Packing halls with one or two shifts still stack taped cartons on pallets by hand. People tire, backs suffer, and the work is too small for a fenced industrial robot. These plants need a palletizing station built round a collaborative robot arm, with its own carton infeed, that an operator can start, stop and refill with pallets alone. Full pallets leave by pallet truck while the other place is being filled.

The customer's line brings cartons singly at a roller height of about 780 mm. They may lie anywhere across a lane 600 mm wide, and slightly askew.

We build machines, with our own sheet-metal, welding, machining, coating and electrical shops. Foundries, forges, moulders, extruders, printers, stampers, rubber converters and board assemblers are within reach.

| Need | Target or limit |
|---|---|
| Volume | 120 stations a year |
| Making cost | at most $25,000 |
| Carton | up to 17 kg; 394 x 267 x 257 mm |
| Pallets | two places, 1200 x 1000 x 150 mm |
| Stack | top at 1.7 m above the floor |
| Rate | 6 cartons a minute |
| Floor space, with infeed and both pallets | 3.5 x 3.5 m |
| Mass, without pallets and cartons | at most 600 kg |
| Supply | 230 V single-phase, 16 A; air from 5 bar |
| Arm's protection | IP54 (carton dust, splashes) |
| Tool face | ISO 9409-1-50-4-M6 |
| People nearby | no fence at reduced speed (ISO/TS 15066); a connection for an area scanner |
| Air failure | the carton stays held until it is set down |
| Power cut | a trapped person can be freed |

## Design

**The far corner sets the arm**

The farthest carton centre lies 1.42 m from a base axis midway between the pallets. The tool hangs plumb, with the wrist 630 mm above the carton's underside. With the arm's 188 mm sideways offset taken out, the wrist must stand 1.41 m out in the arm's plane.

I put the shoulder at 1522 mm. The bottom layer then needs √(1407² + 742²) = 1591 mm from shoulder to wrist, and the sixth layer 1508 mm. Links of 900 and 890 mm give 1790 mm. A shoulder at 1000 mm would need 1827 mm to bring a carton in 100 mm above the sixth layer, so a low arm would want a lifting column. The fixed height costs only steel.

**Five axes, on a column inside the cabinet**

Stacking needs three positions, one turn and a plumb tool: base, shoulder, elbow, wrist and tool axis. A sixth axis would only tilt the carton, and the cost aim has no room for a joint that does that.

A cabinet beside the arm would take another 1310 x 460 mm of floor, with cables crossing to it. Instead, a steel column carries the arm and the cabinet stands round it, so the sheet metal carries no robot load. The column is 200 x 200 x 8 mm tube. Under the shoulder gear's peak of 1147 N m it sees less than 4 MPa, some 10 at the edge of its cable window, and moves the outstretched tool about 0.3 mm.

**Torque, joint by joint**

The moving masses are estimates: upper arm 31 kg, forearm 12, wrist 4, stem and gripper 3.1.

- Shoulder, arm level: (24.1 x 1.79 + 12 x 1.35 + 31 x 0.45) x 9.81 ≈ 720 N m. The gear's limit for mean torque, which I take as its rating, is 819; the motor gives 7.6 x 161 x 0.7 = 857.
- Elbow, forearm level: (24.1 x 0.89 + 12 x 0.445) x 9.81 ≈ 263 N m, against 281 rated and 459 peak.
- Wrist: its axis crosses the tool's, so a centred, plumb carton puts no weight torque on it. Tilted level, carton and gripper ask for about 93 N m against 64 rated and 107 peak, and take the elbow over its rating too. No carton needs that pose, so the software must keep the tool plumb; its stops are to be proven before release.
- Base: no weight torque. About 110 kg m² at 819 N m gives 7 rad/s², so 120°/s is reached in 0.3 s.

Three joint sizes serve five axes: large for base and shoulder, medium for the elbow, small for wrist and tool. Each is a bought hollow strain wave gear with its crossed roller bearing, a frameless motor, a brake and two encoders. The shoulder's brake holds 7 x 161 = 1127 N m: above the load, but only 2% below the gear's peak, so the brake's highest torque must be settled with its maker.

**Castings, turned parts and tubes**

Each joint sits in a T-shaped housing. At 120 to 240 pieces a year of each size, A356 sand castings avoid die-casting tools, and cores form the crossing bores. The seats are machined afterwards. Sleeves and flanges are turned 6061; the rotor shafts are 42CrMo4, ground where bearings and seals run. The PC-ABS caps do get mould tools, because ribs, screw wells and tabs then come in one piece.

The upper link is a Ø120 x 4 mm 6061 tube, bonded and screwed into cast flares. At its turned end, less the screw holes, 1147 N m gives about 34 MPa, and some three times that at the holes' edges; fatigue there is still to be worked out. Sag matters too: the tube's own bending lowers the outstretched tool by some 2 mm. Forearm and gears add theirs, and the software's placing heights must allow for the sum.

**Power inside, air outside**

Power and bus run through the hollow joints from drive to drive. Ring lugs and plugs pass the open bores before a slit bush closes round the cables. The base's twist goes into a loop hanging in the column; shoulder, elbow and wrist have flat spirals.

The wrist's bore is 9 mm, too small for three 6 mm air tubes. These go outside in a Ø21 conduit, with the vacuum switch's cable. Clamps grip the conduit by its corrugations, so no pull reaches the tubes. Its loops limit the joints' useful ranges.

**Holding cardboard**

With a few large suction cups, one that leaks at the tape or the flaps costs much of the hold. With 43 small cells in one foam face, it costs little. Forty-two cells have a check ball that shuts, but for a small bleed, when the cell is uncovered; the last leads to a vacuum switch. Three times the 17 kg carton's weight is 500 N. Over 43 holes of Ø20 mm that asks for 37 kPa, and the ejectors reach 75. The body is a 6063 extrusion, so chamber and T-slots come with the profile.

The ejector valves are open without power. A 10 L reservoir sits behind a non-return valve, with a switch at 4.5 bar. Through two 2 mm nozzles it falls from 5.5 to about 3.8 bar absolute in the 3 s allowed for setting down.

**Base and pallet places**

The base is welded from 140 x 60 x 3 mm tube under a 4 mm deck. Rather than carry ballast, it spreads two of its four feet 1180 mm apart under an outrigger. The outrigger's ends carry guides that lead each pallet to its line; buffers on the rails stop it, and a sensor sees it. Guides and buffers are laser-cut plates, which need no tools.

**Cartons that arrive anywhere**

A slanted rail could push every carton to one line, but at 15° the lane's spare 600 - 267 = 333 mm takes 1.24 m, more than both conveyor sections together. Instead, a 630 mm rubber buffer squares the carton at the stop, and a laser sensor measures where it lies across the lane. Rollers at 90 mm pitch keep at least four under a carton's length. Frame and guides are bare 304, as sliding cartons would wear paint away. The infeed is a separate section, bolted on.

**Electrics and stopping**

A 16 A outlet gives 3.7 kW, while the arm's motors add up to 6.5 kW. They never all need full power together, so I fit a 48 V, 62 A supply and limit the moves in software. A safety relay takes the stop button and scanner socket, drops two safe-torque-off lines and both contactors, and the brakes close. For rescue, a battery feeds the drives while a button is held. The motors take the load before the brakes open; a hand release would let the arm drop.

**Building and servicing it**

Base, column and cabinet come first, then the wired panel. Each motor cartridge is built aside and screwed into its housing. The arm grows from the pedestal outward with its joints open, the trunk is threaded through, and gaskets and caps close it. Gripper, conduit and conveyor follow. The gripper's valve plate comes off by twelve screws, foam and all.

**Check against the brief**

- Volume: sand castings, laser-cut plate and bought gears and motors suit 120 a year, but the shops' hours, with 600 joints to build, must still be added up; apart from jigs, lasting tools are kept to foundry patterns and core boxes, the caps' moulds and the dies for the gripper's profile and foam.
- Cost: not costed; parts and hours must be priced against the $25,000 before release. Five axes, three joint sizes and sand casting serve it.
- 17 kg: to be tested. At full stretch with the tool plumb, the standing load leaves 6% at the elbow, on estimated masses.
- Carton and pallets: met; the 292 x 148 mm pad lies within the carton's 394 x 267 mm top, and a 1200 x 1000 mm place lies on either side of the base, open outward for the truck.
- Infeed height: met, 752 + 25 = 777 mm at the rollers' top, for about 780.
- Stack: reach met for a top at 150 + 6 x 257 = 1692 mm; the far corner asks for at most 1591 of 1790 mm, in its bottom layer. The conduit's slack there is to be tested.
- Rate: to be tested. The longest base swing, 135°, takes 1.4 s.
- Cartons anywhere in the lane: to be tested.
- Floor space: met, 3.08 x 2.99 m of 3.5 x 3.5 m.
- Mass: estimated at 450 kg, to be weighed.
- Supply: to be tested, both the software's power limit at 16 A and 5 bar of air with porous card.
- IP54: to be tested. It covers the arm only; the cabinet has no seal to the deck.
- Tool face: met, with bolt circle, threads, recess and the standard's outer centring of Ø63, turned 6 mm long on the tool flange's nose. The plain Ø86 nose would be 23 mm too wide for a tool that centres there.
- People nearby: contact forces to be tested; the scanner socket is fitted.
- Air failure: missed while a movement of the arm can tear the conduit; with the conduit whole, to be tested at the falling pressure.
- Rescue: to be tested; about 300 W needed, 48 V x 8 A = 384 W available.

The joints have no mechanical stops, and if the conduit tears, the reservoir's air no longer reaches the ejectors, and the carton can fall on someone. The motion software alone is too little protection against that. So the second chip on each drive, which limits force and speed, also stops its joint at either end of the range that conveyor and pallets ask for. Past an end it still lets the joint be driven back, as the rescue button could not free a person there otherwise. Together these ranges still allow poses that no carton needs, and there the conduit can tear. Before release, the loops' length and path must be worked out for every pose that the ranges allow, braking included; the model still lacks this added slack. The large housing is thick where neck and barrel meet, so the first casting is X-rayed.

design.py (build123d, millimetres) builds the pieces and their assembly, and ends with product, the parts list, where each made piece names the folder of its shop programs. Its other words: bodies: what moves as one, the first standing still; joins: how the copies of a body hold; joints: a tree, each at 0 in the pose drawn; stops: copies that meet at the end of a range; couples: gears, screws, belts and cables; cables: drawn only; order: each copy with the way it comes from, and how far; show: about six seconds of the product at work; yearly: how many are made in a year; spec: the ratings, loads, sizes and flows of such a product; drives: what moves each axis; tools: tool points with their payload. Part 1 of 6:

FILE: design.py
"""Cobot palletizing station: a five-axis collaborative arm with a vacuum area gripper, on a control cabinet and a steel base, beside its pick conveyor."""

import functools
import itertools
import math
from types import SimpleNamespace

from build123d import *

# The origin is on the floor, under the base axis.

# ---------------------------------------------------------------- fasteners
PITCH = {3: 0.5, 4: 0.7, 5: 0.8, 6: 1, 8: 1.25, 12: 1.75, 16: 2, 20: 2.5}
TAP_DRILL = {3: 2.5, 4: 3.3, 5: 4.2, 6: 5, 8: 6.8, 12: 10.2, 16: 14, 20: 17.5}
CLEAR = {3: 3.4, 4: 4.5, 5: 5.5, 6: 6.6, 8: 9, 12: 13.5, 16: 17.5, 20: 22}
CAP_HEAD = {3: 5.5, 4: 7, 5: 8.5, 6: 10, 8: 13, 16: 24}
BUTTON_HEAD = {3: 5.7, 4: 7.6, 5: 9.5, 6: 10.5, 8: 14}
SUNK_HEAD = 2.24  # ISO 10642: head diameter over thread diameter
NUT = {3: (5.5, 2.4), 5: (8, 4.7), 6: (10, 5.2), 12: (18, 10.8), 16: (24, 14.8), 20: (30, 18)}  # across flats, height
CLINCH_HOLE = {4: 5.4, 6: 8.7}  # self-clinching nuts and stand-offs
SLIP = 0.04  # a pilot's or a bonded seat's play, off the shaft
CLOSE, SNUG = 0.02, 0.01  # the play of what centres the rotor in its gear: turned, and ground or on a bearing
LEAD = 0.5  # lead-in chamfer
# Every screw of arm, gripper and conveyor is set with medium threadlocker

# ---------------------------------------------------------------- joints
SEAM = 2  # gap between a housing and the neck that it turns on
CAP_GASKET, CAP_GASKET_SET = 3, 2  # closed-cell foam, free and squeezed
PILOT_T, PILOT_W, PILOT_L, PILOT_PLAY, RIB_DRAFT = 1.8, 10, 6, 1, 0.6  # the cap's ribs
GEAR_EFFICIENCY = 0.7
CAP_WALL, CAP_WELL, CAP_BOSS = 3, 7, 11
DRAFT = 1  # degrees, on the moulded caps
BOARD = 1.6
PLUG_H, TERMINAL_H = 8, 4  # a mated plug and a screw terminal, above the drive board
CARRIER_T, CARRIER_FOOT, CARRIER_SKIRT, BOSS_W, BOSS_H, BOSS_CUTTER = 5, 5, 3, 8, 3, 12
GAP_PAD = 3.5  # free; the board squeezes it to BOSS_H
CAP_POST = 15  # spacers between the drive board and the cap
POST_ANGLES, READER_ANGLES = (90, 210, 330), (30, 150, 270)
BRAKE_ANGLES = (60, 180, 300)
REAR_ANGLES, CARRIER_ANGLES = (0, 90, 180, 270), (45, 135, 225, 315)
LEAD_ANGLES = (260, 270, 280)  # where the motor's three cores leave the rear flange
TAIL_W, MOTOR_RING_W, OUTPUT_RING_W, READ_GAP = 4, 6, 8, 0.6  # the tail bearing and the code rings
KEY_PROUD, KEY_PLAY = 3, 0.02  # the dowel that clocks a spigot in its socket
BUSH_HEAD, MOUTH_SEAT, MOUTH_BELL = 6, 4, 4  # the cable bush in the carrier, and the bell mouth on the output tube


def joint_size(**sizes):
    """One size of joint. z runs from the housing's mouth toward its cap, x toward its neck."""
    j = SimpleNamespace(**sizes)
    j.mouth_bore = j.gear_d + 2
    j.seat_bore = j.sleeve_d + 1
    j.z_spline = 2
    j.z_ring = j.z_spline + j.spline_w + 2
    j.z_brim = j.z_ring + j.ring_w
    j.z_sleeve = j.z_brim + j.brim
    j.z_seat = j.z_sleeve + j.sleeve_flange
    j.z_pilot = j.z_sleeve - j.pilot
    j.z_front = j.z_sleeve + 1
    j.z_nose = j.z_front - 2 - j.seal_w
    j.z_floor = j.z_front + j.bearing_w
    j.z_stack = j.z_floor + j.coil + 3
    j.z_rear = j.z_stack + j.stack + j.coil + 5
    j.z_back = j.z_rear + j.bearing_w + 4
    j.z_code = j.z_back + j.brake_h + 2
    j.z_tail = j.z_code + MOTOR_RING_W + TAIL_W
    j.z_end = j.z_tail + 1 + OUTPUT_RING_W
    j.z_reader = j.z_end + 3
    j.z_carrier = j.z_reader + BOARD + CARRIER_T
    j.z_drive = j.z_carrier + BOSS_H
    j.z_cap = j.z_drive + BOARD + CAP_POST
    j.z_web = j.z_spline - j.web
    j.z_tube = j.z_web - MOUTH_SEAT
    j.end_d = j.shaft_d - 3
    j.rear_pcd = (j.sleeve_d + j.stator_d) // 2
    j.neck_bore = j.spigot - 6
    j.tube_bore = j.tube_d - 2 * j.tube_wall
    j.bush_hole = j.drive.hole - 4
    j.journal = j.tube_d - 2
    j.tail = SimpleNamespace(shaft_d=j.journal, race_in=j.journal + 2.2, race_out=j.tail_d - 2.2, bearing_d=j.tail_d, bearing_w=TAIL_W)
    j.post_pcd = j.carrier_d - BOSS_W
    j.turns = j.ratio + 1  # of the rotor to one of the circular spline
    j.rated = min(j.gear_nm, round(j.motor_nm * j.turns * GEAR_EFFICIENCY))
    j.peak_amps = math.ceil(j.amps * j.peak / (j.motor_nm * j.turns * GEAR_EFFICIENCY))
    return j


# The drive boards: screw terminals for the supply, its fused outlet and the motor; plugs for the bus through the hollow shaft and through the neck; the transistors' y, and the thermal pad under them.
LARGE_DRIVE = SimpleNamespace(d=140, hole=24, minus=(58, 2), plus=(55, 17), outlet=(49, 32), motor=-54, pitch=24,
                              shaft_bus=(-30, 14), neck_bus=(52, -12), encoder=(-50, 28), brake=(-18, 58), bridge=-35, pad=(70, 22))
MEDIUM_DRIVE = SimpleNamespace(d=116, hole=20, minus=(48, 3), plus=(45, 15), outlet=(39, 27), motor=-45, pitch=15,
                               shaft_bus=(-26, 8), neck_bus=(42, -10), encoder=(-42, 20), brake=(-16, 46), bridge=-32, pad=(44, 14))
SMALL_DRIVE = SimpleNamespace(d=94, hole=14, minus=(38, 1), plus=(36, 12), outlet=None, motor=-35, pitch=14,
                              shaft_bus=(-26, 2), neck_bus=(15, 24), encoder=(-36, 14), brake=(-14, 39), bridge=-25, pad=None)

# Each motor's back-EMF at its joint's top speed is 43 to 44 V, and each brake holds less than its gear's peak.
LARGE = joint_size(  # J1 and J2
    name="Large", barrel=216, mouth=204, taper=10, blend=4, neck_z=118, neck_x=128, rim=210, slant=10, top=256, crown=22,
    wall=6, shoulder=14, spigot=178, play=0.06, spigot_l=20, radial_m=6, radial_n=12, radial_at=12, radial_l=25, key_l=10, pocket=156, web=12, collar=9, cord=3,
    size=45, ratio=160, gear_d=190, gear_pcd=180, gear_m=6, gear_n=18, gear_l=55, ring_w=32, brim=4, pilot=2, teeth_d=114,
    spline_d=155, spline_w=19, spline_pcd=140, spline_m=8, spline_n=12, spline_l=25, gear_grams=6900, gear_nm=819, peak=1147, speed=120,
    sleeve_d=148, sleeve_flange=9, stator_d=130, rotor_d=79, rotor_bore=52, stack=44, coil=7, watts=2500, motor_nm=7.6, amps=58, motor_grams=3300,
    shaft_d=45, shaft_bore=34, bearing="6909", bearing_d=68, bearing_w=12, race_in=52, race_out=61, seal_d=60, seal_w=8,
    tube_d=32, tube_wall=4, tail_bearing="6706", tail_d=37, clip_root=39.5, clip_t=1.75, clip_at=4, rear_m=4, rear_l=25, lead_r=55, lead_hole=7, lead_d=5.5,
    brake_d=96, brake_h=26, brake_pcd=84, brake_m=4, brake_l=35, brake_nm=7, brake_grams=950,
    carrier_d=128, carrier_bore=116, window=48, drive=LARGE_DRIVE, core_d=5.5, lane=3.3, bundle=12.2, drop_r=84)
MEDIUM = joint_size(  # J3
    name="Medium", barrel=170, mouth=160, taper=10, blend=4, neck_z=96, neck_x=106, rim=169, slant=10, top=208, crown=20,
    wall=6, shoulder=12, spigot=134, play=0.05, spigot_l=18, radial_m=5, radial_n=8, radial_at=11, radial_l=25, key_l=10, pocket=112, web=10, collar=9, cord=3,
    size=32, ratio=120, gear_d=142, gear_pcd=132, gear_m=5, gear_n=12, gear_l=45, ring_w=24, brim=4, pilot=2, teeth_d=81,
    spline_d=110, spline_w=14, spline_pcd=100, spline_m=5, spline_n=16, spline_l=20, gear_grams=3100, gear_nm=281, peak=459, speed=120,
    sleeve_d=120, sleeve_flange=7, stator_d=104, rotor_d=62, rotor_bore=41, stack=30, coil=6, watts=900, motor_nm=3.6, amps=21, motor_grams=1500,
    shaft_d=35, shaft_bore=24, bearing="6907", bearing_d=55, bearing_w=10, race_in=41, race_out=49, seal_d=47, seal_w=7,
    tube_d=22, tube_wall=3, tail_bearing="6704", tail_d=27, clip_root=30.3, clip_t=1.5, clip_at=3, rear_m=4, rear_l=25, lead_r=45, lead_hole=4.5, lead_d=3.5,
    brake_d=78, brake_h=18, brake_pcd=68, brake_m=4, brake_l=25, brake_nm=3.6, brake_grams=450,
    carrier_d=102, carrier_bore=94, window=36, drive=MEDIUM_DRIVE, core_d=3.5, lane=1.8, bundle=7.2, drop_r=70)
SMALL = joint_size(  # J4 and J5
    name="Small", barrel=118, mouth=110, taper=12, blend=3, neck_z=74, neck_x=72, rim=116, slant=18, top=174, crown=12,
    wall=5, shoulder=10, spigot=84, play=0.05, spigot_l=15, radial_m=4, radial_n=6, radial_at=9, radial_l=20, key_l=8, pocket=70, web=8, collar=7, cord=2,
    size=20, ratio=100, gear_d=90, gear_pcd=84, gear_m=3, gear_n=12, gear_l=35, ring_w=18, brim=3, pilot=1.2, teeth_d=51,
    spline_d=70, spline_w=8, spline_pcd=62, spline_m=3, spline_n=16, spline_l=16, gear_grams=890, gear_nm=64, peak=107, speed=180,
    sleeve_d=77, sleeve_flange=5, stator_d=62, rotor_d=37, rotor_bore=29, stack=26, coil=5, watts=300, motor_nm=0.95, amps=7, motor_grams=470,
    shaft_d=25, shaft_bore=15, bearing="6805", bearing_d=37, bearing_w=7, race_in=28.8, race_out=33.2, seal_d=32, seal_w=5,
    tube_d=14, tube_wall=2.5, tail_bearing="6701", tail_d=18, clip_root=21, clip_t=1.2, clip_at=2, rear_m=3, rear_l=20, lead_r=28, lead_hole=2.5, lead_d=1.8,
    brake_d=52, brake_h=18, brake_pcd=45, brake_m=3, brake_l=25, brake_nm=1, brake_grams=200,
    carrier_d=62, carrier_bore=56, window=22, drive=SMALL_DRIVE, core_d=2.5, lane=1.8, bundle=7.2, drop_r=51)

# ---------------------------------------------------------------- links
MOUNT_Z, SHOULDER_Z = 1288, 1522
UPPER_ARM, FOREARM = 900, 890
SWING, LIFT, DROP = -131.5, 43.2, -66.5
FOOT_W, FOOT_T, FOOT_R, FOOT_BOLTS, FOOT_HOLE = 212, 24, 12, 168, 120
PEDESTAL_D = 194
PEDESTAL_H = SHOULDER_Z - LARGE.neck_z - SEAM - MOUNT_Z
DOWEL_D, DOWEL_L, DOWEL_AT, DOWEL_SLOT = 8, 20, 96, 2  # one of the two holes is a slot, that much longer
ELBOW_Z, ELBOW_RING = 110, 22
UPPER_D, UPPER_WALL, FORE_D, FORE_WALL = 120, 4, 95, 3
BOND, TUBE_SKIM = 0.2, 1  # on the diameter: the bond line round a link tube, and what is turned off its ends
TUBE_SCREW_AT = 14
TUBE_ANGLES = (0, 90, 180, 270)
SHOULDER_FLARE = SimpleNamespace(joint=LARGE, tube=UPPER_D, wall=UPPER_WALL, screw=4, screw_l=12, collar=134, length=78, waist=38, sweep=30, socket=36)
ELBOW_FLARE = SimpleNamespace(joint=MEDIUM, tube=UPPER_D, wall=UPPER_WALL, screw=4, screw_l=12, collar=134, length=70, waist=32, sweep=30, socket=40)
FOREARM_FLARE = SimpleNamespace(joint=MEDIUM, tube=FORE_D, wall=FORE_WALL, screw=3, screw_l=10, collar=107, length=68, waist=32, sweep=24, socket=34)
WRIST_FLARE = SimpleNamespace(joint=SMALL, tube=FORE_D, wall=FORE_WALL, screw=3, screw_l=10, collar=107, length=88, waist=44, sweep=40, socket=50)
FLARE_BAND = 7  # the flare's straight rim beside the neck

# Conduit and its clamps
CONDUIT_D = 21
BAND_W, BAND_T, BAND_BEND, EAR, EAR_HOLE, EAR_GAP = 22, 2, 2, 26, 17, 6
HOLDER_RING, HOLDER_W, HOLDER_AT = 33, 18, 45  # HOLDER_AT: from the tube's skin to the conduit's middle
CONDUIT_GRIP, CONDUIT_ROOT, CONDUIT_RIB = 20.6, 19, 1.4  # a clamp's bore, and its rib that lies in a corrugation
CLAMP_LUG, CLAMP_LUG_H, CLAMP_SEAT, CLAMP_SCREW, CLAMP_POCKET = 10, 6, 3.5, 6.5, 5.8  # an M3 lug; CLAMP_SCREW: from the bore
CLAMP_W, CLAMP_WALL, CLAMP_SLIT = 14, 3, 1.5  # the clamp on the stem
UPPER_BANDS, UPPER_BAND_TURN = (256, 656), 20
FORE_BANDS = (232, 656)

# ---------------------------------------------------------------- tool
TOOL_D, TOOL_NOSE, TOOL_H, TOOL_WEB = 100, 86, 44, 14
ISO_PCD, ISO_M, ISO_RECESS, ISO_DEPTH, ISO_DOWEL, ISO_CENTRING = 50, 6, 31.5, 6, 6, 63  # ISO 9409-1-50-4-M6; the outer centring is as long as the recess is deep
ISO_ANGLES = (45, 135, 225, 315)
STEM_D, STEM_L, STEM_FLANGE, STEM_FLANGE_T, STEM_PCD, STEM_M, STEM_SEAT = 38, 180, 63, 8, 26, 5, 2
STEM_BORE, STEM_FLOOR = 27, 20
ADAPTER_L, ADAPTER_W, ADAPTER_T, ADAPTER_R, ADAPTER_BOLTS = 124, 112, 8, 8, 96
GRIP_L, GRIP_W, GRIP_H, GRIP_R = 280, 150, 55, 10
GRIP_WALL, GRIP_FLOOR, GRIP_RIB, GRIP_PORT = 3, 8, 10, 12  # the floor is that thick in a rib under each row of cells
SLOT_GAUGE, SLOT_OPEN, SLOT_W, SLOT_LIP, SLOT_DEEP = 90, 8.4, 14, 3, 11  # T-slots for M8 slot nuts
END_SCREWS = [(y, z) for y in (-68, 68) for z in (7, 45)]
BLOCK_T, END_T = 16, 5
GASKET, GASKET_SET = 1, 0.85  # end gaskets, free and squeezed
EJECTOR_D, EJECTOR_L, EJECTOR_Y, EJECTOR_Z, EJECTOR_SEAT = 19, 100, 20, 28, 13  # EJECTOR_L: from collar to collar
EJECTOR_NOSE, EJECTOR_TAIL, EJECTOR_FLOAT = 5.5, 8, 0.3  # in the block's seat and in the exhaust tube
EJECTOR_RINGS, EJECTOR_GROOVE = (3, -EJECTOR_L - 4), 16.6  # O-rings 16 x 1.5
STAGES, STAGE_D, STAGE_L, NOZZLES = (-20, -46, -72), 13, 12, (2, 4, 6, 8)  # the suction stages, and the bores from supply to exhaust
EXHAUST_D, EXHAUST_SPIGOT, SILENCER_L, SILENCER_BORE = 22, 21, 150, 11
EXHAUST_L = GRIP_L + 2 * GASKET_SET + END_T - EJECTOR_L - EJECTOR_FLOAT
PORT_D, PORT_DRILL, PORT_PITCH, PORT_DEEP, AIR_WAY = 9.728, 8.8, 0.907, 7, 4  # G1/8
CELL_PITCH, CELL_ROW = 30, 27
CELLS = [(CELL_PITCH * (k - 4 + row % 2 / 2), CELL_ROW * (row - 2)) for row in range(5) for k in range(9 - row % 2)]
BALL_D, BALL_POCKET, BALL_DEEP, ORIFICE = 5, 7, 5.5, 2.5
BLEED = 1  # a notch in each seat, so that a ball drops again once its cell is covered, and the only hole of the sensing cell
SENSE_CELL, SENSE_Z, SENSE_DUCT, SENSE_WAY = CELLS[-1], 4, 2.5, 5  # the cell without a ball, and its way to the vacuum switch
SENSE_DEEP = GRIP_H - SENSE_Z + 1.5
BALL_CELLS = [at for at in CELLS if at != SENSE_CELL]
BLOW_OFF_Z, BLOW_OFF_HOLE = 24, 2
RETAINER_T, MESH_T, VALVE_GASKET, VALVE_GASKET_SET, VALVE_GASKET_L = 1.5, 0.2, 1, 0.7, 278
RETAINER_SCREWS = [(k * (CELL_PITCH * nth - 7), CELL_ROW * row) for k in (-1, 1) for nth in (1, 4) for row in (-2, 0, 2)]  # their heads lie in the foam's cells
PAD_L, PAD_WIDE, PAD_R, PAD_T, PAD_HOLE = 292, 148, 3, 10, 20

# ---------------------------------------------------------------- base
DECK_Z, DECK_T = 225, 4
BEAM_H, BEAM_W, BEAM_WALL = 140, 60, 3
BEAM_Z = DECK_Z - DECK_T - BEAM_H / 2
BASE_LEFT, BASE_STEP, BASE_RIGHT, BASE_W, OUTRIGGER = -795, -615, 955, 874, 1310
RAIL_Y = (BASE_W - BEAM_W) / 2
FENDER_H, FENDER_W, FENDER_WALL = 120, 20, 2
FOOT_X, FOOT_D, PAD_W, FOOT_PAD_T = 888, 100, 60, 12
OUTRIGGER_X, OUTRIGGER_FOOT_Y = (BASE_LEFT + BASE_STEP) / 2, 590  # the other two feet stand under the outrigger's ends
BUFFER_X, BUFFER_W, DATUM_Z, DATUM_T = (-500, 510), 120, 125, 8  # what a pallet is pushed against, on either side
PALLET_GUIDE_L, PALLET_GUIDE_RAMP, LEAD_IN = 140, 75, 15  # the slope of the guides' mouths, in degrees
TAB_W, TAB_H, TAB_SENSOR, DECK_HOLE, DECK_HOLE_AT = 40, 46, 26, 24, (280, -120)  # the pallet sensors and their cables' way
SEAT_W, SEAT_T = 320, 20  # plate under the column
COLUMN_W, COLUMN_WALL, COLUMN_FOOT_T, COLUMN_TOP_T = 200, 8, 20, 24.5
COLUMN_H = MOUNT_Z - COLUMN_TOP_T - DECK_Z - COLUMN_FOOT_T
COLUMN_TOP_W, COLUMN_BORE, COLUMN_WINDOW, COLUMN_WINDOW_Z = 212, 80, 50, 760  # the arm's plug passes the window
ARM_SOCKET_Z, ARM_PLUG, ARM_PLUG_NOSE, ARM_PLUG_HIGH, ARM_SOCKET_L, ARM_SOCKET_SCREW = 860, (45, 40, 24), 20, 24, 50, 28
TRUNK_LOW, TRUNK_BACK = 330, 60  # the loop in which the arm's lead hangs in the column
TANK_D, TANK_L, TANK_X, TANK_Z, TANK_BOSS, TANK_PLATE_T = 160, 560, -190, 750, 8, 3  # the air reservoir
TANK_SCREWS = [(a * 30, TANK_Z + b * (TANK_L / 2 + 20)) for a in (-1, 1) for b in (-1, 1)]  # y and z on the column
COLUMN_BOLTS = [(a * x, b * y) for x, y in ((134, 60), (60, 134)) for a in (-1, 1) for b in (-1, 1)]
GUSSET_W, GUSSET_H, GUSSET_T = 52, 160, 8

# ---------------------------------------------------------------- cabinet
SKIN, SKIN_BEND = 2, 2
CAB_LEFT, CAB_RIGHT, CAB_W, CAB_TOP, CAB_SLOPE, CAB_CORNER, CAB_RETURN = -375, 935, 460, 1285, 340, 40, 80
CAB_Y = CAB_W / 2
CAB_FOLD = CAB_RIGHT - CAB_SLOPE
CAB_SILL = 50  # foot flange of the side walls
CAB_BOLTS = [(x, y) for x in (-330, 240, 840) for y in (-192, 192)]
DOOR_BOTTOM, DOOR_TOP, DOOR_CUT = 283, 1236, 234
DOOR_LEFT, POST_LEFT, POST_RIGHT, DOOR_RIGHT = -325, 211, 263, 825
LEFT_OPENING = [(DOOR_LEFT, DOOR_BOTTOM), (POST_LEFT, DOOR_BOTTOM), (POST_LEFT, DOOR_TOP), (DOOR_LEFT, DOOR_TOP)]
RIGHT_OPENING = [(POST_RIGHT, DOOR_BOTTOM), (DOOR_RIGHT, DOOR_BOTTOM), (DOOR_RIGHT, DOOR_TOP - DOOR_CUT), (DOOR_RIGHT - DOOR_CUT, DOOR_TOP), (POST_RIGHT, DOOR_TOP)]
DOOR_T, DOOR_GAP, DOOR_DEEP, REVEAL, STOP_LAP, SEAL_T = 1.5, 3, 18.5, 22, 14, 5
HINGE_Z, HINGE_H, HINGE_W, HINGE_T, KNUCKLE, HINGE_HOLE, HINGE_PITCH = (342, 754, 1166), 40, 22, 4, 10, 14.5, 22
LEFT_HINGE, RIGHT_HINGE = POST_LEFT - DOOR_GAP / 2, POST_RIGHT + DOOR_GAP / 2
LOCK_IN, LOCK_HOLE, LOCK_FLATS, LOCK_CAM = 45, 22.5, 20.2, 42
LEFT_LOCKS = [(DOOR_LEFT + LOCK_IN, 492, 180), (DOOR_LEFT + LOCK_IN, 1020, 180)]  # x, z, the way that the cam points
RIGHT_LOCKS = [(DOOR_RIGHT - LOCK_IN, 492, 0), (719, 1044, 45)]
PULL_W, PULL_H, PULL_LIP, PULL_IN, PULL_Z = 36, 100, 3, 70, 756
SCREEN_AT, SCREEN_H, SCREEN_W, SCREEN_LIP, SCREEN_T, SCREEN_DEEP = 185, 270, 350, 18, 6, 40
GLASS_H, GLASS_W = 226, 306
SCREEN_SCREWS = [(SCREEN_AT + a * (SCREEN_H - SCREEN_LIP + 2) / 2, b * 120) for a in (-1, 1) for b in (-1, 1)]
BUTTON_AT, BUTTON_HOLE = 410, 22.5  # IEC 60947-5-1, 22 mm
STOP_Y, BUTTON_Y, BUTTON_PLATE = -105, (0, 55, 110), (110, 330, 1)
RESCUE_Y = -48
LAMP_X, LAMP_Y, ORANGE_AT, KEY_AT, ELBOW_AT = 434, 150, (498, -110), (550, 0), (84, 150)
BOX_LEFT, BOX_RIGHT, BOX_W, BOX_H, BOX_T = -300, -112, 160, 67, 1.5
BOX_X, BOX_L = (BOX_LEFT + BOX_RIGHT) / 2, BOX_RIGHT - BOX_LEFT
BOX_SCREW_X, BOX_SCREW_Z, BRACKET_H, BRACKET_L = 48, 18, 32, 150
VALVE_SCREW_Y, VALVE_HOLE, VALVE_HOLE_X = 42, 42, 48
FAN_AT, VENT_AT, FAN_HOLE, FAN_W = (120, 400), (40, 1090), 125, 150
GLAND_HOLE, GLANDS = 20.5, {"mains": (-60, 310), "roller": (60, 310), "gearmotor": (110, 310), "earth": (160, 310), "air": (-130, 600), "sensor": (-185, 848)}  # y, z on the conveyor end
EARTH_AT, DECK_EARTH, COLUMN_EARTH, DOOR_EARTH = (0, 400), (-250, 120), (60, 500), (70, 560)  # the last from the hinge
ROOF_GAP, ROOF_SEAL = 2, 3
ISOLATOR_AT, SCANNER_AT, REGULATOR_AT, REGULATOR_PITCH = (90, 820), (-20, 900), (-130, 790), 34
PANEL_X, PANEL_Z, PANEL_W, PANEL_H, PANEL_CUT, PANEL_POST = 545, 805, 510, 750, 177, 20  # its corner is cut like the door's
PANEL_Y = CAB_Y - SKIN - PANEL_POST
PANEL_POSTS = [(-235, -350), (235, -350), (235, 175), (-200, 361)]
DIN_L, DIN_Z, DIN_SCREW = 420, (0, 225), 200  # EN 60715 rail, 35 x 7.5
DUCT_W, DUCT_H, DUCT_WALL, DUCT_END, DUCT_SCREW = 30, 60, 2, -220, 30  # DUCT_SCREW: from a duct's end
DUCT_V, DUCT_L, TOP_DUCT_L = (330, 130, -130), 440, 320  # they leave 50 mm of air above and below supply and inverter
SPINE_U, SPINE_V, SPINE_L = DUCT_END - DUCT_W / 2, (DUCT_V[0] + DUCT_V[-1]) / 2, DUCT_V[0] - DUCT_V[-1] + DUCT_W  # the upright duct
LOOM_Z, HIGH_LOOM = 720, 1020  # the loose wires reach the upright duct at the first height, unless they start above the second
SUPPLY_AT, SUPPLY_SIZE, CHOPPER_AT, CHOPPER_SIZE = (-70, -262), (280, 178, 64), (160, -262), (90, 178, 60)
CONTROLLER_X, CONTROLLER_SIZE, STANDBY_X, STANDBY_SIZE, LUG = 540, (400, 280, 200), 835, (90, 160, 150), 16

# ---------------------------------------------------------------- conveyor, pallet and cartons
CONVEYOR_END, CONVEYOR_Y, CONVEYOR_W, CONVEYOR_TOP = -880, 28, 836, 790
PICK_L, INFEED_L, SECTION_GAP = 500, 720, 4
SIDE_H, SIDE_FLANGE, SIDE_T = 85, 56, 3
ROLLER_D, ROLLER_PITCH, ROLLER_Z, AXLE_D = 50, 90, 752, 12
ROLLER_GROOVES, DRIVE_GROOVE, BELT_D = (370, 345), 250, 5
MOTOR_HEX, MOTOR_HEX_L, MOTOR_HEX_PLAY, MOTOR_STUB, MOTOR_BORE = 11, 4, 0.2, 16, 6.5  # the motor roller's hollow shaft: 11 mm hexagon and M12 x 1
GUIDE_L, GUIDE_X, GUIDE_IN, GUIDE_H = 440, 55, 104, 50
GUIDE_MOUTH, COVER_MOUTH = 50, 8  # how far aside of the guide's line the lead-ins begin
SPLICE_L, SPLICE_W, SPLICE_T, SPLICE_SCREW = 64, 40, 6, 16  # SPLICE_SCREW: from the infeed's end
LINK_Y, LINK_W, LINK_T = 300, 40, 4  # the bars that tie the pick section to the deck
DRIVEN_ROLLER, GEARBOX_H, GEARBOX_W, GEARBOX_BOLTS, WORM_CENTRES, GEAR_SHAFT, MOTOR_D, MOTOR_L = 4, 90, 80, (70, 36), 50, 18, 130, 250
GUARD_W, GUARD_WALL, GUARD_H, GUARD_DEEP, GUARD_BOLTS, GUARD_EAR = 62, 3, 60, 45, 86, 4
MOTOR_PLATE_W, MOTOR_PLATE_T, MOTOR_PLATE_FOOT = 160, 4, 50
LEG_W, LEG_WALL, LEG_Z, LEG_IN, LEG_PLATE_T, TIE_W, TIE_Z = 50, 2, 90, 55, 8, 40, 220
STOP_H, STOP_FLANGE = 105, 30
BUFFER_L, BUFFER_H, BUFFER_T, BUFFER_AT = 630, 20, 8, 93  # squares the carton anywhere in the lane, and keeps it off the sensor
LANE_SENSOR_AT = (-918, -345)  # it looks across the lane, just before the stop
SENSOR_HOLE, SENSOR_L = 18.5, 34  # M18
CORD_D, COIL_AT, COIL_R, PLUG_D, PLUG_AT = 13, (-570, -70), 140, 64, (-1900, -470)
PALLET_SIZE, PALLET_AT = (1200, 1000, 150), (5, -993)
PALLET_PAD_L, PALLET_PAD_W, PALLET_PAD_X, PALLET_PAD_Y = (130, 215), 46, 528, (31, 445)
PALLET_HOLES = [(30, 262, 163)] + [(8, 475, y) for y in (70, 230, 398)] + [(8, 112, y) for y in (230, 398)]  # diameter, x and y, in each quarter
CARTON_SIZE, CARTON_X, CARTON_Y, FLAP_GAP = (394, 267, 257), (-387, 10, 407), -634, 2


# ================================================================ modelling helpers
UP = (Align.CENTER, Align.CENTER, Align.MIN)
DOWN = (Align.CENTER, Align.CENTER, Align.MAX)


def polar(r, angle, z=0):
    return Vector(r * math.cos(math.radians(angle)), r * math.sin(math.radians(angle)), z)


def spread(count, half=False):
    """Angles evenly round a circle, from 0 or from half a step."""
    return [360 * (k + half / 2) / count for k in range(count)]


def frame(origin, z, x=None):
    return Location(Plane(origin, x_dir=x, z_dir=z))


def outline(corners, plane=Plane.XY):
    """A face through corners (u, v); a third number is a chamfer there, or a radius if it is negative."""
    spots, runs = [Vector(c[0], c[1]) for c in corners], []
    for k, corner in enumerate(corners):
        at, size = spots[k], corner[2] if len(corner) > 2 else 0
        back, on = (spots[k - 1] - at).normalized(), (spots[(k + 1) % len(spots)] - at).normalized()
        half = math.radians(back.get_angle(on)) / 2
        if size < 0:
            reach = -size / math.tan(half)
            runs.append([at + back * reach, at + (back + on).normalized() * (size - size / math.sin(half)), at + on * reach])
        else:
            runs.append([at + back * size, at + on * size] if size else [at])
    edges = []
    for run, following in zip(runs, runs[1:] + runs[:1]):
        if len(run) > 1:
            edges.append(Edge.make_line(*run) if len(run) == 2 else Edge.make_three_point_arc(*run))
        edges.append(Edge.make_line(run[-1], following[0]))
    return Face(Wire(edges)).moved(Location(plane))


def half_section(*corners):
    """The half section of a round piece, from corners (diameter, z)."""
    return outline([(c[0] / 2, *c[1:]) for c in corners], Plane.XZ)


def turned(*corners):
    with BuildPart() as piece:
        revolve(half_section(*corners), Axis.Z)
    return piece.part


def ring(outside, bore, z0, z1, edge=0.3):
    return turned((bore, z0, edge), (outside, z0, edge), (outside, z1, edge), (bore, z1, edge))


def inset(corners, by):
    """A convex outline, counterclockwise, moved in by that much."""
    spots, moved = [Vector(*c) for c in corners], []
    for k, at in enumerate(spots):
        a, b = (Vector(0, 0, 1).cross(way.normalized()) for way in (at - spots[k - 1], spots[(k + 1) % len(spots)] - at))
        moved.append(at + (a + b) * (by / (1 + a.dot(b))))
    return [(p.X, p.Y) for p in moved]


def drill(places, d, depth, sink=0):
    """Holes along -z of each place, with a 90 degree countersink of that diameter."""
    mouth = [(sink + 2, 1), (d, (d - sink) / 2)] if sink else [(d, 1)]
    tool = turned((0, 1), *mouth, (d, -depth), (0, -depth))
    add([place * tool for place in places], mode=Mode.SUBTRACT)


def pilot_depth(m, depth):
    return depth + 3 * PITCH[m]


def tap(places, m, depth):
    """Blind tapped holes along -z of each place; the tap drill goes three pitches further."""
    tool = turned((0, 1), (m, 1), (m, -depth), (TAP_DRILL[m], -depth), (TAP_DRILL[m], -pilot_depth(m, depth)), (0, -pilot_depth(m, depth)))
    add([place * tool for place in places], mode=Mode.SUBTRACT)


def slot(place, length, width, depth):
    """A slot with round ends along -z of the place; the centres of its ends lie that far apart along x."""
    with BuildPart(mode=Mode.PRIVATE) as tool:
        with BuildSketch(Plane.XY.offset(1)):
            SlotCenterToCenter(length, width)
        extrude(amount=-depth - 1)
    add(place * tool.part, mode=Mode.SUBTRACT)


def bolt_circle(pcd, angles, z, way=1):
    """Places on a circle about z, looking up or down."""
    return [frame(polar(pcd / 2, a, z), (0, 0, way)) for a in angles]


def radial(d, angles, z):
    """Places round a cylinder, looking outward."""
    return [frame(polar(d / 2, a, z), polar(1, a)) for a in angles]


def flange(start, end, inward, thickness, radius, leg):
    """A square flange on the edge start to end of a sheet's outer face; the sheet lies left of that edge, seen from inward."""
    start, end, inward, outer = Vector(start), Vector(end), Vector(inward), radius + thickness
    along, length = (end - start).normalized(), (end - start).length
    out = along.cross(inward)
    with BuildPart() as piece:
        with BuildSketch(Plane(start + inward * outer, x_dir=out, z_dir=along)):
            Circle(outer)
            Circle(radius, mode=Mode.SUBTRACT)
            Rectangle(outer, outer, align=(Align.MIN, Align.MIN), mode=Mode.INTERSECT)
        extrude(amount=length)
        leaf = outline([(0, outer), (length, outer), (length, leg), (0, leg)], Plane(start + out * radius, x_dir=along, z_dir=out))
        extrude(leaf, thickness, dir=out)
    return piece.part


def box_section(w, h, wall, length):
    """A length of cold-formed tube along z, from 0."""
    with BuildPart() as piece:
        with BuildSketch():
            RectangleRounded(w, h, 2 * wall)
            RectangleRounded(w - 2 * wall, h - 2 * wall, wall, mode=Mode.SUBTRACT)
        extrude(amount=length)
    return piece.part


def slab(length, width, z0, z1, corner=0):
    with BuildPart() as piece:
        with BuildSketch(Plane.XY.offset(z0)):
            RectangleRounded(length, width, corner) if corner else Rectangle(length, width)
        extrude(amount=z1 - z0)
    return piece.part


def hexagon(flats, z0, z1):
    with BuildPart() as piece:
        with BuildSketch(Plane.XY.offset(z0)):
            RegularPolygon(flats / 2, 6, major_radius=False)
        extrude(amount=z1 - z0)
    return piece.part


# ================================================================ joints: made pieces
def rim_plane(j, lift=0):
    """The slanted plane in which a housing meets its cap."""
    return Plane((0, 0, j.rim), x_dir=(math.cos(math.radians(j.slant)), 0, math.sin(math.radians(j.slant))),
                 z_dir=(-math.sin(math.radians(j.slant)), 0, math.cos(math.radians(j.slant)))).offset(lift)


def neck_face(j, z=None):
    """The face of a neck: z looks out of it, x along the barrel."""
    return frame((j.neck_x, 0, z or j.neck_z), (1, 0, 0), (0, 0, 1))


def socket_screws(j, outside):
    """The radial screws of a socket whose face is z = 0 and looks up."""
    return radial(outside, spread(j.radial_n, half=True), -j.radial_at)


def keyway(j, face):
    """The slot in a socket's mouth that takes the spigot's dowel: its place, length, width and depth."""
    return face * Location((j.spigot / 2, 0, 0)), 2 * KEY_PROUD, j.radial_m + KEY_PLAY, (j.radial_at + j.radial_m) / 2 + 1


def key_seat(j, face_z):
    """The mouth of the dowel's hole in a spigot that enters a socket whose face is at that height."""
    return radial(j.spigot - j.play, [0], face_z - j.radial_at / 2)


def key_depth(j):
    return j.key_l - KEY_PROUD


def socket(j, face, outside):
    """Bores a socket for a spigot into that face, with its keyway and its countersunk screw holes."""
    add(face * turned((0, 1), (j.spigot + 2 * LEAD + 2, 1), (j.spigot, -LEAD), (j.spigot, -j.spigot_l - 1), (0, -j.spigot_l - 1)), mode=Mode.SUBTRACT)
    drill([face * at for at in socket_screws(j, outside)], CLEAR[j.radial_m], (outside - j.spigot) / 2 + 1, SUNK_HEAD * j.radial_m)
    slot(*keyway(j, face))


def spigot_screws(j, face_z):
    """The tapped holes of a spigot that enters a socket whose face is at that height."""
    return radial(j.spigot - j.play, spread(j.radial_n, half=True), face_z - j.radial_at)


def neck_room(j, z=None, stock=0):
    """The cored inside of a neck."""
    wide, ring_end = j.mouth - 2 * j.wall - 2, -j.spigot_l - 4
    return neck_face(j, z) * turned((0, stock + 1), (j.neck_bore, stock + 1), (j.neck_bore, ring_end), (wide, ring_end - (wide - j.neck_bore)), (wide, -j.neck_x), (0, -j.neck_x))


def housing_skin(j):
    with BuildPart() as piece:
        revolve(half_section((0, 0), (j.mouth, 0), (j.barrel, j.taper), (j.barrel, j.top), (0, j.top)), Axis.Z)
        with BuildSketch(Plane.YZ):
            with Locations((0, j.neck_z)):
                Circle(j.mouth / 2)
        extrude(amount=j.neck_x)
        fillet(piece.edges().filter_by(GeomType.BSPLINE), j.blend)
    return piece.part


def housing_room(j, stock=0, past=1):
    """The inside of a housing; with stock, as it is cored."""
    inside, back = j.barrel - 2 * j.wall, j.z_seat + j.shoulder
    mouth = [(j.gear_d - 2 * stock, -past)] if stock else [(j.mouth_bore + 2 + 2 * past, -past), (j.mouth_bore, 1), (j.mouth_bore, j.z_ring), (j.gear_d, j.z_ring)]
    with BuildPart() as piece:
        add(neck_room(j, stock=past - 1))
        with Locations((0, 0, back)):
            Cylinder(min(inside / 2, j.gear_d / 2 + j.wall + 1), back + 1, align=DOWN, mode=Mode.SUBTRACT)  # the gear's seat runs on through the neck
        revolve(half_section((0, -past), *mouth, (j.gear_d - 2 * stock, j.z_seat - stock, -stock), (j.seat_bore - 2 * stock, j.z_seat - stock), (j.seat_bore - 2 * stock, back),
                             (inside, back, -3), (inside, j.top + past), (0, j.top + past)), Axis.Z)
    return piece.part


def gear_screws(j, z):
    return bolt_circle(j.gear_pcd, spread(j.gear_n), z, -1)


def housing(j):
    with BuildPart() as piece:
        add(housing_skin(j))
        add(housing_room(j), mode=Mode.SUBTRACT)
        split(bisect_by=rim_plane(j), keep=Keep.BOTTOM)
        socket(j, neck_face(j), j.mouth)
        drill(gear_screws(j, j.z_seat), j.gear_m, j.shoulder + 0.5)
    return piece.part


def cap_section(j, under=0):
    """The cap's skin, or a surface that far under it."""
    low = j.rim - j.barrel / 2 * math.tan(math.radians(j.slant)) - 2
    crown = j.barrel - 2 * (j.top - low) * math.tan(math.radians(DRAFT))
    return half_section((0, low), (j.barrel - 2 * under, low), (crown - 2 * under, j.top - under, under - j.crown), (0, j.top - under))


def cap_posts(j, z, way=1):
    return bolt_circle(j.post_pcd, POST_ANGLES, z, way)


def cap_wells(j):
    """The wells in which the screws' heads sink."""
    deep = j.top - j.z_cap - CAP_WALL
    well = turned((0, -deep), (CAP_WELL, -deep), (CAP_WELL + 2 * deep * math.tan(math.radians(DRAFT)), 0), (0, 0))
    return [at * well for at in cap_posts(j, j.top)]


def cap_ribs(j):
    """Ribs inside the cap, each with the tab that runs on below the rim and centres the cap in its housing."""
    edge, ribs = j.barrel / 2 - j.wall - PILOT_PLAY, []
    inner = max(edge - PILOT_W, j.drive.d / 2 + 1.5)
    for angle in POST_ANGLES:
        rim = j.rim + polar(edge, angle).X * math.tan(math.radians(j.slant))
        with BuildPart() as rib:
            with BuildSketch(Plane.XY.offset(rim - PILOT_L).rotated((0, 0, angle))):
                with Locations((inner, 0)):
                    Rectangle(j.barrel / 2 - inner, PILOT_T, align=(Align.MIN, Align.CENTER))
            extrude(amount=j.top - rim + PILOT_L, taper=-RIB_DRAFT)
        bore = turned((0, rim - PILOT_L), (2 * edge - 0.5, rim - PILOT_L, 1.5), (2 * edge, rim + 10), (0, rim + 10))
        ribs.append((rib.part & revolve(cap_section(j, CAP_WALL - 1), Axis.Z, mode=Mode.PRIVATE), rib.part & bore))
    return ribs


def cap(j):
    ribs = cap_ribs(j)
    high = j.top - j.z_cap + 1
    boss = turned((0, -3), (CAP_BOSS, -3), (CAP_BOSS + 2 * high * math.tan(math.radians(DRAFT)), high - 3), (0, high - 3))  # goes over a post
    with BuildPart() as piece:
        revolve(cap_section(j), Axis.Z)
        revolve(cap_section(j, CAP_WALL), Axis.Z, mode=Mode.SUBTRACT)
        add([rib for rib, _ in ribs])
        split(bisect_by=rim_plane(j, CAP_GASKET_SET), keep=Keep.TOP)
        add([tab for _, tab in ribs])
        add([at * boss for at in cap_posts(j, j.z_cap)])
        add(cap_wells(j), mode=Mode.SUBTRACT)
        drill(cap_posts(j, j.z_cap - 3, -1), CLEAR[3], CAP_WALL + 4)
        drill(cap_posts(j, j.z_cap - 3, -1), CAP_WELL, 3, CAP_WELL + 1)
    return piece.part


def cap_gasket(j):
    stretch = 1 / math.cos(math.radians(j.slant))
    with BuildPart() as piece:
        with BuildSketch():
            Ellipse((j.barrel / 2 - 0.5) * stretch, j.barrel / 2 - 0.5)
            Ellipse((j.barrel / 2 - j.wall) * stretch, j.barrel / 2 - j.wall, mode=Mode.SUBTRACT)
        extrude(amount=CAP_GASKET)
    return piece.part


def seal_groove(j):
    """The O-ring's groove in an output flange: root diameter, start and end."""
    return j.mouth_bore - 1.7 * j.cord, 1.5, 1.5 + 1.3 * j.cord


def output_section(j):
    end, collar, (root, z0, z1) = -SEAM - j.spigot_l, j.mouth_bore - 0.6, seal_groove(j)
    return half_section((j.pocket, end, LEAD), (j.spigot - j.play, end, 1), (j.spigot - j.play, -SEAM), (collar, -SEAM, 0.3), (collar, z0), (root, z0), (root, z1), (collar, z1),
                        (collar, j.collar, LEAD), (j.spline_d, j.collar, LEAD), (j.spline_d, j.z_spline), (j.journal, j.z_spline, 0.3),
                        (j.journal, j.z_web, LEAD), (j.pocket, j.z_web))


def output_screws(j):
    return bolt_circle(j.spline_pcd, spread(j.spline_n), j.z_web, -1)


def output_flange(j):
    with BuildPart() as piece:
        revolve(output_section(j), Axis.Z)
        drill(output_screws(j), CLEAR[j.spline_m], j.web + 1)
        drill(spigot_screws(j, -SEAM), j.radial_m, (j.spigot - j.pocket) / 2 + 1)
        drill(key_seat(j, -SEAM), j.radial_m - 0.02, key_depth(j))
    return piece.part


def tube_section(j):
    """One shoulder stops on the output flange, beyond which the tube takes the bell mouth; the other carries the tail bearing and the output's code ring."""
    spigot, journal, seat = j.journal - CLOSE, j.journal - SNUG, j.z_tail - TAIL_W
    return half_section((j.tube_bore, j.z_tube, LEAD), (spigot, j.z_tube, LEAD), (spigot, j.z_spline), (j.tube_d, j.z_spline), (j.tube_d, seat), (journal, seat),
                        (journal, j.z_end, LEAD), (j.tube_bore, j.z_end, LEAD))


def output_tube(j):
    with BuildPart() as piece:
        revolve(tube_section(j), Axis.Z)
    return piece.part


def sleeve_section(j):
    """Its pilot enters the reducer's, so that the rotor runs within 0.03 of the gear's axis; its flange is free in the housing."""
    nose, relief, pilot, rim, seat = j.bearing_d + 8, j.stator_d - 4, j.spline_d - CLOSE, j.gear_d - 0.4, j.bearing_d + CLOSE
    return half_section((j.seal_d, j.z_nose, LEAD), (nose, j.z_nose, LEAD), (nose, j.z_pilot), (pilot, j.z_pilot, 0.3), (pilot, j.z_sleeve), (rim, j.z_sleeve, LEAD), (rim, j.z_seat, 1),
                        (j.sleeve_d, j.z_seat), (j.sleeve_d, j.z_rear, 0.3), (j.stator_d, j.z_rear, LEAD), (j.stator_d, j.z_stack), (relief, j.z_stack),
                        (relief, j.z_floor), (seat, j.z_floor, LEAD), (seat, j.z_front), (j.seal_d, j.z_front))


def rear_thread(j):
    return j.rear_l - (j.z_back - j.z_rear) + 2


def sleeve(j):
    with BuildPart() as piece:
        revolve(sleeve_section(j), Axis.Z)
        drill(gear_screws(j, j.z_sleeve), CLEAR[j.gear_m], j.sleeve_flange + 0.5)
        tap(bolt_circle(j.rear_pcd, REAR_ANGLES, j.z_rear), j.rear_m, rear_thread(j))
    return piece.part


def rear_section(j):
    front, lip = j.z_rear - 4, j.z_rear + j.bearing_w + 1
    return half_section((j.bearing_d, front, LEAD), (j.stator_d - CLOSE, front, LEAD), (j.stator_d - CLOSE, j.z_rear), (j.sleeve_d - SLIP, j.z_rear, 0.3), (j.sleeve_d - SLIP, j.z_back, LEAD),
                        (j.race_out - 1, j.z_back, 0.3), (j.race_out - 1, lip), (j.bearing_d, lip))


def brake_thread(j):
    return j.brake_l - j.brake_h + 1


POST_THREAD, CARRIER_SCREW, CARRIER_THREAD = 7, 12, 8

def rear_flange(j):
    with BuildPart() as piece:
        revolve(rear_section(j), Axis.Z)
        drill(bolt_circle(j.rear_pcd, REAR_ANGLES, j.z_back), CLEAR[j.rear_m], j.z_back - j.z_rear + 0.5)
        drill(bolt_circle(2 * j.lead_r, LEAD_ANGLES, j.z_back), j.lead_hole, j.z_back - j.z_rear + 5)
        tap(bolt_circle(j.brake_pcd, BRAKE_ANGLES, j.z_back), j.brake_m, brake_thread(j))
        tap(carrier_screws(j, j.z_back), j.rear_m, CARRIER_THREAD)
    return piece.part


def carrier_section(j):
    """A cup over brake and code rings. It leads the drive's heat into the rear flange, and centres the encoder reader."""
    foot, skirt, low, roof, rim = j.z_back + CARRIER_FOOT, j.sleeve_d + 6, j.z_back - CARRIER_SKIRT, j.z_reader + BOARD, j.carrier_d - 2 * BOSS_W
    return half_section((j.sleeve_d, low, LEAD), (skirt, low, LEAD), (skirt, foot, LEAD), (j.carrier_d, foot), (j.carrier_d, j.z_drive), (rim, j.z_drive), (rim, j.z_carrier),
                        (j.bush_hole, j.z_carrier), (j.bush_hole, roof), (j.carrier_bore, roof), (j.carrier_bore, j.z_back, LEAD), (j.sleeve_d, j.z_back))


def carrier_screws(j, z):
    return bolt_circle(j.rear_pcd, CARRIER_ANGLES, z)


def reader_screws(j, z):
    return bolt_circle(j.carrier_bore - 10, READER_ANGLES, z, -1)


def boss_gaps(j):
    """The arcs, from angle to angle, along which the rim is cut away between the three bosses."""
    half = math.degrees((BOSS_W + BOSS_CUTTER) / j.post_pcd)
    return [(a + half, a + 120 - half) for a in POST_ANGLES]


def carrier(j):
    with BuildPart() as piece:
        revolve(carrier_section(j), Axis.Z)
        with Locations((0, 0, j.z_reader - 1)):
            for turn in (0, 90):
                Box(j.sleeve_d + 10, j.window, j.z_reader, rotation=(0, 0, turn), align=DOWN, mode=Mode.SUBTRACT)
        with BuildSketch(Plane.XY.offset(j.z_carrier)):
            for start, end in boss_gaps(j):
                SlotArc(Edge.make_three_point_arc(*(polar(j.post_pcd / 2, a) for a in (start, (start + end) / 2, end))), BOSS_CUTTER)
        extrude(amount=BOSS_H + 1, mode=Mode.SUBTRACT)
        drill(carrier_screws(j, j.z_back + CARRIER_FOOT), CLEAR[j.rear_m], CARRIER_FOOT + 1)
        drill(reader_screws(j, j.z_reader + BOARD), 3, CARRIER_T + BOSS_H)
        tap(cap_posts(j, j.z_drive), 3, STUD - 0.5)
    return piece.part


FLAT = 1  # depth of the flats that drive the wave generator and the brake


def shaft_ends(j):
    """Where the shaft starts, where its front end meets the journal, and where its tail leaves the other."""
    return j.z_spline + 2, j.z_nose - 3, j.z_rear + j.bearing_w + 2


def clip_groove(j):
    """The groove for the circlip DIN 471 that holds the wave generator: root diameter, start and end."""
    z = shaft_ends(j)[0] + j.clip_at
    return j.clip_root, z, z + j.clip_t + 0.1


def shaft_section(j, stock=0):
    (start, hub, tail), journal, seat, collar = shaft_ends(j), j.shaft_d + 0.01 + 2 * stock, j.rotor_bore - SLIP, j.rotor_bore + 4
    front, end, floor, (root, z0, z1) = j.end_d - SNUG + 2 * stock, j.end_d - SLIP, j.z_tail - TAIL_W - 0.5, clip_groove(j)
    return half_section((j.shaft_bore, start, 0.3), (front, start, LEAD + stock), (front, z0), (root, z0), (root, z1), (front, z1), (front, hub), (journal, hub, 0.8 + stock), (journal, j.z_floor),
                        (seat, j.z_floor, 0.3), (seat, j.z_stack - 3), (collar, j.z_stack - 3, 0.3), (collar, j.z_stack, 0.3), (seat, j.z_stack), (seat, j.z_rear, LEAD), (journal, j.z_rear),
                        (journal, tail, 0.8 + stock), (end, tail), (end, j.z_tail, 0.3), (j.tail_d + CLOSE, j.z_tail, 0.3), (j.tail_d + CLOSE, floor), (j.shaft_bore, floor))


def shaft_flats(j):
    start, hub, tail = shaft_ends(j)
    return [(start - 1, hub - 1), (tail + 1, j.z_tail + 1)]


def rotor_shaft(j):
    with BuildPart() as piece:
        revolve(shaft_section(j), Axis.Z)
        for z0, z1 in shaft_flats(j):
            with Locations((j.end_d / 2 - FLAT, 0, z0)):
                Box(5, j.end_d, z1 - z0, align=(Align.MIN, Align.CENTER, Align.MIN), mode=Mode.SUBTRACT)
    return piece.part


def drive_board(j):
    with BuildPart() as piece:
        with BuildSketch():
            Circle(j.drive.d / 2)
            Circle(j.drive.hole / 2, mode=Mode.SUBTRACT)
            with Locations(cap_posts(j, 0)):
                Circle(1.6, mode=Mode.SUBTRACT)
        extrude(amount=BOARD)
    return piece.part


# ================================================================ joints: bought pieces
def driven_hub(j, shape, z0, z1):
    """Leaves the flat in a hub's bore."""
    with BuildPart() as piece:
        add(shape)
        with BuildSketch(Plane.XY.offset(z0)):
            Circle(j.end_d / 2 + 0.5)
            with Locations((j.end_d / 2 - FLAT + 0.05, 0)):
                Rectangle(5, j.end_d, align=(Align.MIN, Align.CENTER), mode=Mode.INTERSECT)
        extrude(amount=z1 - z0)
    return piece.part


def roller_track(j, play):
    """The V of the crossed roller bearing."""
    middle, deep = (j.z_ring + j.z_brim) / 2, j.ring_w / 7
    return [(j.spline_d + play, middle - deep), (j.spline_d + play + 2 * deep, middle), (j.spline_d + play, middle + deep)]


def gear_outer_ring(j):
    with BuildPart() as piece:
        revolve(half_section((j.spline_d + 0.1, j.z_ring), (j.gear_d - j.play, j.z_ring, LEAD), (j.gear_d - j.play, j.z_brim), (j.spline_d + 0.1, j.z_brim), *roller_track(j, 0.1)[::-1]), Axis.Z)
        drill(gear_screws(j, j.z_ring), CLEAR[j.gear_m], j.ring_w + 1)
    return piece.part


def spline_thread(j):
    return j.spline_l - j.web + 3


def circular_spline(j):
    """The toothed ring, in one with the inner ring of the crossed roller bearing."""
    with BuildPart() as piece:
        revolve(half_section((j.teeth_d + 0.3, j.z_spline), (j.spline_d - SLIP, j.z_spline, 0.8), *roller_track(j, -SLIP), (j.spline_d - SLIP, j.z_brim - 1), (j.teeth_d + 4, j.z_brim - 1),
                             (j.teeth_d + 4, j.z_spline + j.spline_w), (j.teeth_d + 0.3, j.z_spline + j.spline_w)), Axis.Z)
        drill(bolt_circle(j.spline_pcd, spread(j.spline_n), j.z_spline, -1), j.spline_m, spline_thread(j))
    return piece.part


def flexspline(j):
    with BuildPart() as piece:
        revolve(half_section((j.teeth_d - 1.6, j.z_spline + 1), (j.teeth_d, j.z_spline + 1), (j.teeth_d, j.z_brim), (j.gear_d - j.play, j.z_brim), (j.gear_d - j.play, j.z_sleeve, 0.3),
                             (j.spline_d, j.z_sleeve, 0.2), (j.spline_d, j.z_brim + 0.8), (j.teeth_d - 1.6, j.z_brim + 0.8)), Axis.Z)
        drill(gear_screws(j, j.z_brim), CLEAR[j.gear_m], j.brim + 1)
    return piece.part


def wave_generator(j):
    """Its hub stands between the shaft's shoulder and the circlip, which lies in a recess."""
    (start, hub, _), end, face, recess = shaft_ends(j), j.z_spline + j.spline_w, clip_groove(j)[2] - 0.05, j.end_d + 16
    plug = turned((j.end_d, face, 0.3), (recess, face), (recess, start), (j.teeth_d - 1.8, start, LEAD), (j.teeth_d - 1.8, end, LEAD), (j.end_d + 10, end), (j.end_d + 10, hub, LEAD), (j.end_d, hub, 0.3))
    return driven_hub(j, plug, face, hub - 2)


def circlip(j):
    root, z0, _ = clip_groove(j)
    with BuildPart() as piece:
        add(ring(root + j.end_d / 4, root, z0 + 0.05, z0 + 0.05 + j.clip_t, 0))
        with Locations((root / 2, 0, z0)):
            Box(j.end_d / 2, 3, 3 * j.clip_t, mode=Mode.SUBTRACT)
    return piece.part


def stator(j):
    z0, z1, bore, turns = j.z_stack, j.z_stack + j.stack, j.rotor_d + 1, j.stator_d - 6
    return turned((bore, z0), (bore + 3, z0), (bore + 3, z0 - j.coil, -2), (turns, z0 - j.coil, -2), (turns, z0), (j.stator_d - SLIP, z0, LEAD),
                  (j.stator_d - SLIP, z1, LEAD), (turns, z1), (turns, z1 + j.coil, -2), (bore + 3, z1 + j.coil, -2), (bore + 3, z1), (bore, z1))


def rotor(j):
    return ring(j.rotor_d, j.rotor_bore, j.z_stack, j.z_stack + j.stack, LEAD)


def ball_track(j, shoulder, play):
    middle, ball, deep = j.bearing_w / 2, j.bearing_w / 4 + play, j.race_out + j.bearing_w / 8 + 2 * play
    return [(shoulder, middle - ball), (deep, middle - ball), (deep, middle + ball), (shoulder, middle + ball)]


def bearing_inner(j):
    """With its balls and cage."""
    edge = j.bearing_w / 20
    return turned((j.shaft_d, 0, edge), (j.race_in, 0), *ball_track(j, j.race_in, 0), (j.race_in, j.bearing_w), (j.shaft_d, j.bearing_w, edge))


def bearing_outer(j):
    edge = j.bearing_w / 20
    return turned((j.race_out, 0), (j.bearing_d, 0, edge), (j.bearing_d, j.bearing_w, edge), (j.race_out, j.bearing_w), *ball_track(j, j.race_out, 0.03)[::-1])


def wave_washer(j):
    return turned((j.race_out, 0), (j.bearing_d - 1, 0), (j.bearing_d - 1, 1), (j.race_out, 1))


def shaft_seal(j):
    return turned((j.seal_d + 0.2, 0, 0.3), (j.seal_d + 0.2, j.seal_w, 0.3), (j.seal_d - 2, j.seal_w), (j.seal_d - 2, 1.5), (j.shaft_d + 3, 1.5), (j.shaft_d + 2, j.seal_w - 1),
                  (j.shaft_d, j.seal_w - 1.5), (j.shaft_d + 1.5, 0))


def cable_bush(j):
    """The trunk's only grip in a joint. It is slit, goes in last and comes out through the drive board, and so frees the bore for plug and lugs."""
    head, shank = j.drive.hole - 1, j.bush_hole + 0.4
    with BuildPart() as piece:
        revolve(half_section((j.bundle, BUSH_HEAD, LEAD), (head, BUSH_HEAD, LEAD), (head, 0), (shank, 0), (shank, -CARRIER_T, 0.4), (j.bundle, -CARRIER_T, 0.4)), Axis.Z)
        Box(head, 0.3, 3 * BUSH_HEAD, align=(Align.MIN, Align.CENTER, Align.CENTER), mode=Mode.SUBTRACT)
    return piece.part


def bell_mouth(j):
    """On the output tube's end, and as wide as its bore: the trunk turns and slides in it."""
    seat, outside, end = j.journal + 0.05, j.journal + 6, j.z_tube - MOUTH_BELL
    return turned((seat, j.z_web, LEAD), (outside, j.z_web), (outside, end, LEAD), (j.tube_bore, end, LEAD - MOUTH_BELL), (j.tube_bore, j.z_tube), (seat, j.z_tube))


def gap_pad(j):
    return slab(*j.drive.pad, 0, GAP_PAD)


def brake_gap(j):
    return j.z_back + j.brake_h - 7, j.z_back + j.brake_h - 3


def brake_magnet(j):
    (z0, z1), top, bore, room = brake_gap(j), j.z_back + j.brake_h, j.end_d + 8, j.brake_pcd - j.brake_m - 2
    with BuildPart() as piece:
        revolve(half_section((bore, j.z_back), (j.brake_d, j.z_back, LEAD), (j.brake_d, top, 0.3), (bore, top), (bore, z1), (room, z1), (room, z0), (bore, z0)), Axis.Z)
        drill(bolt_circle(j.brake_pcd, BRAKE_ANGLES, top), CLEAR[j.brake_m], j.brake_h + 1)
    return piece.part
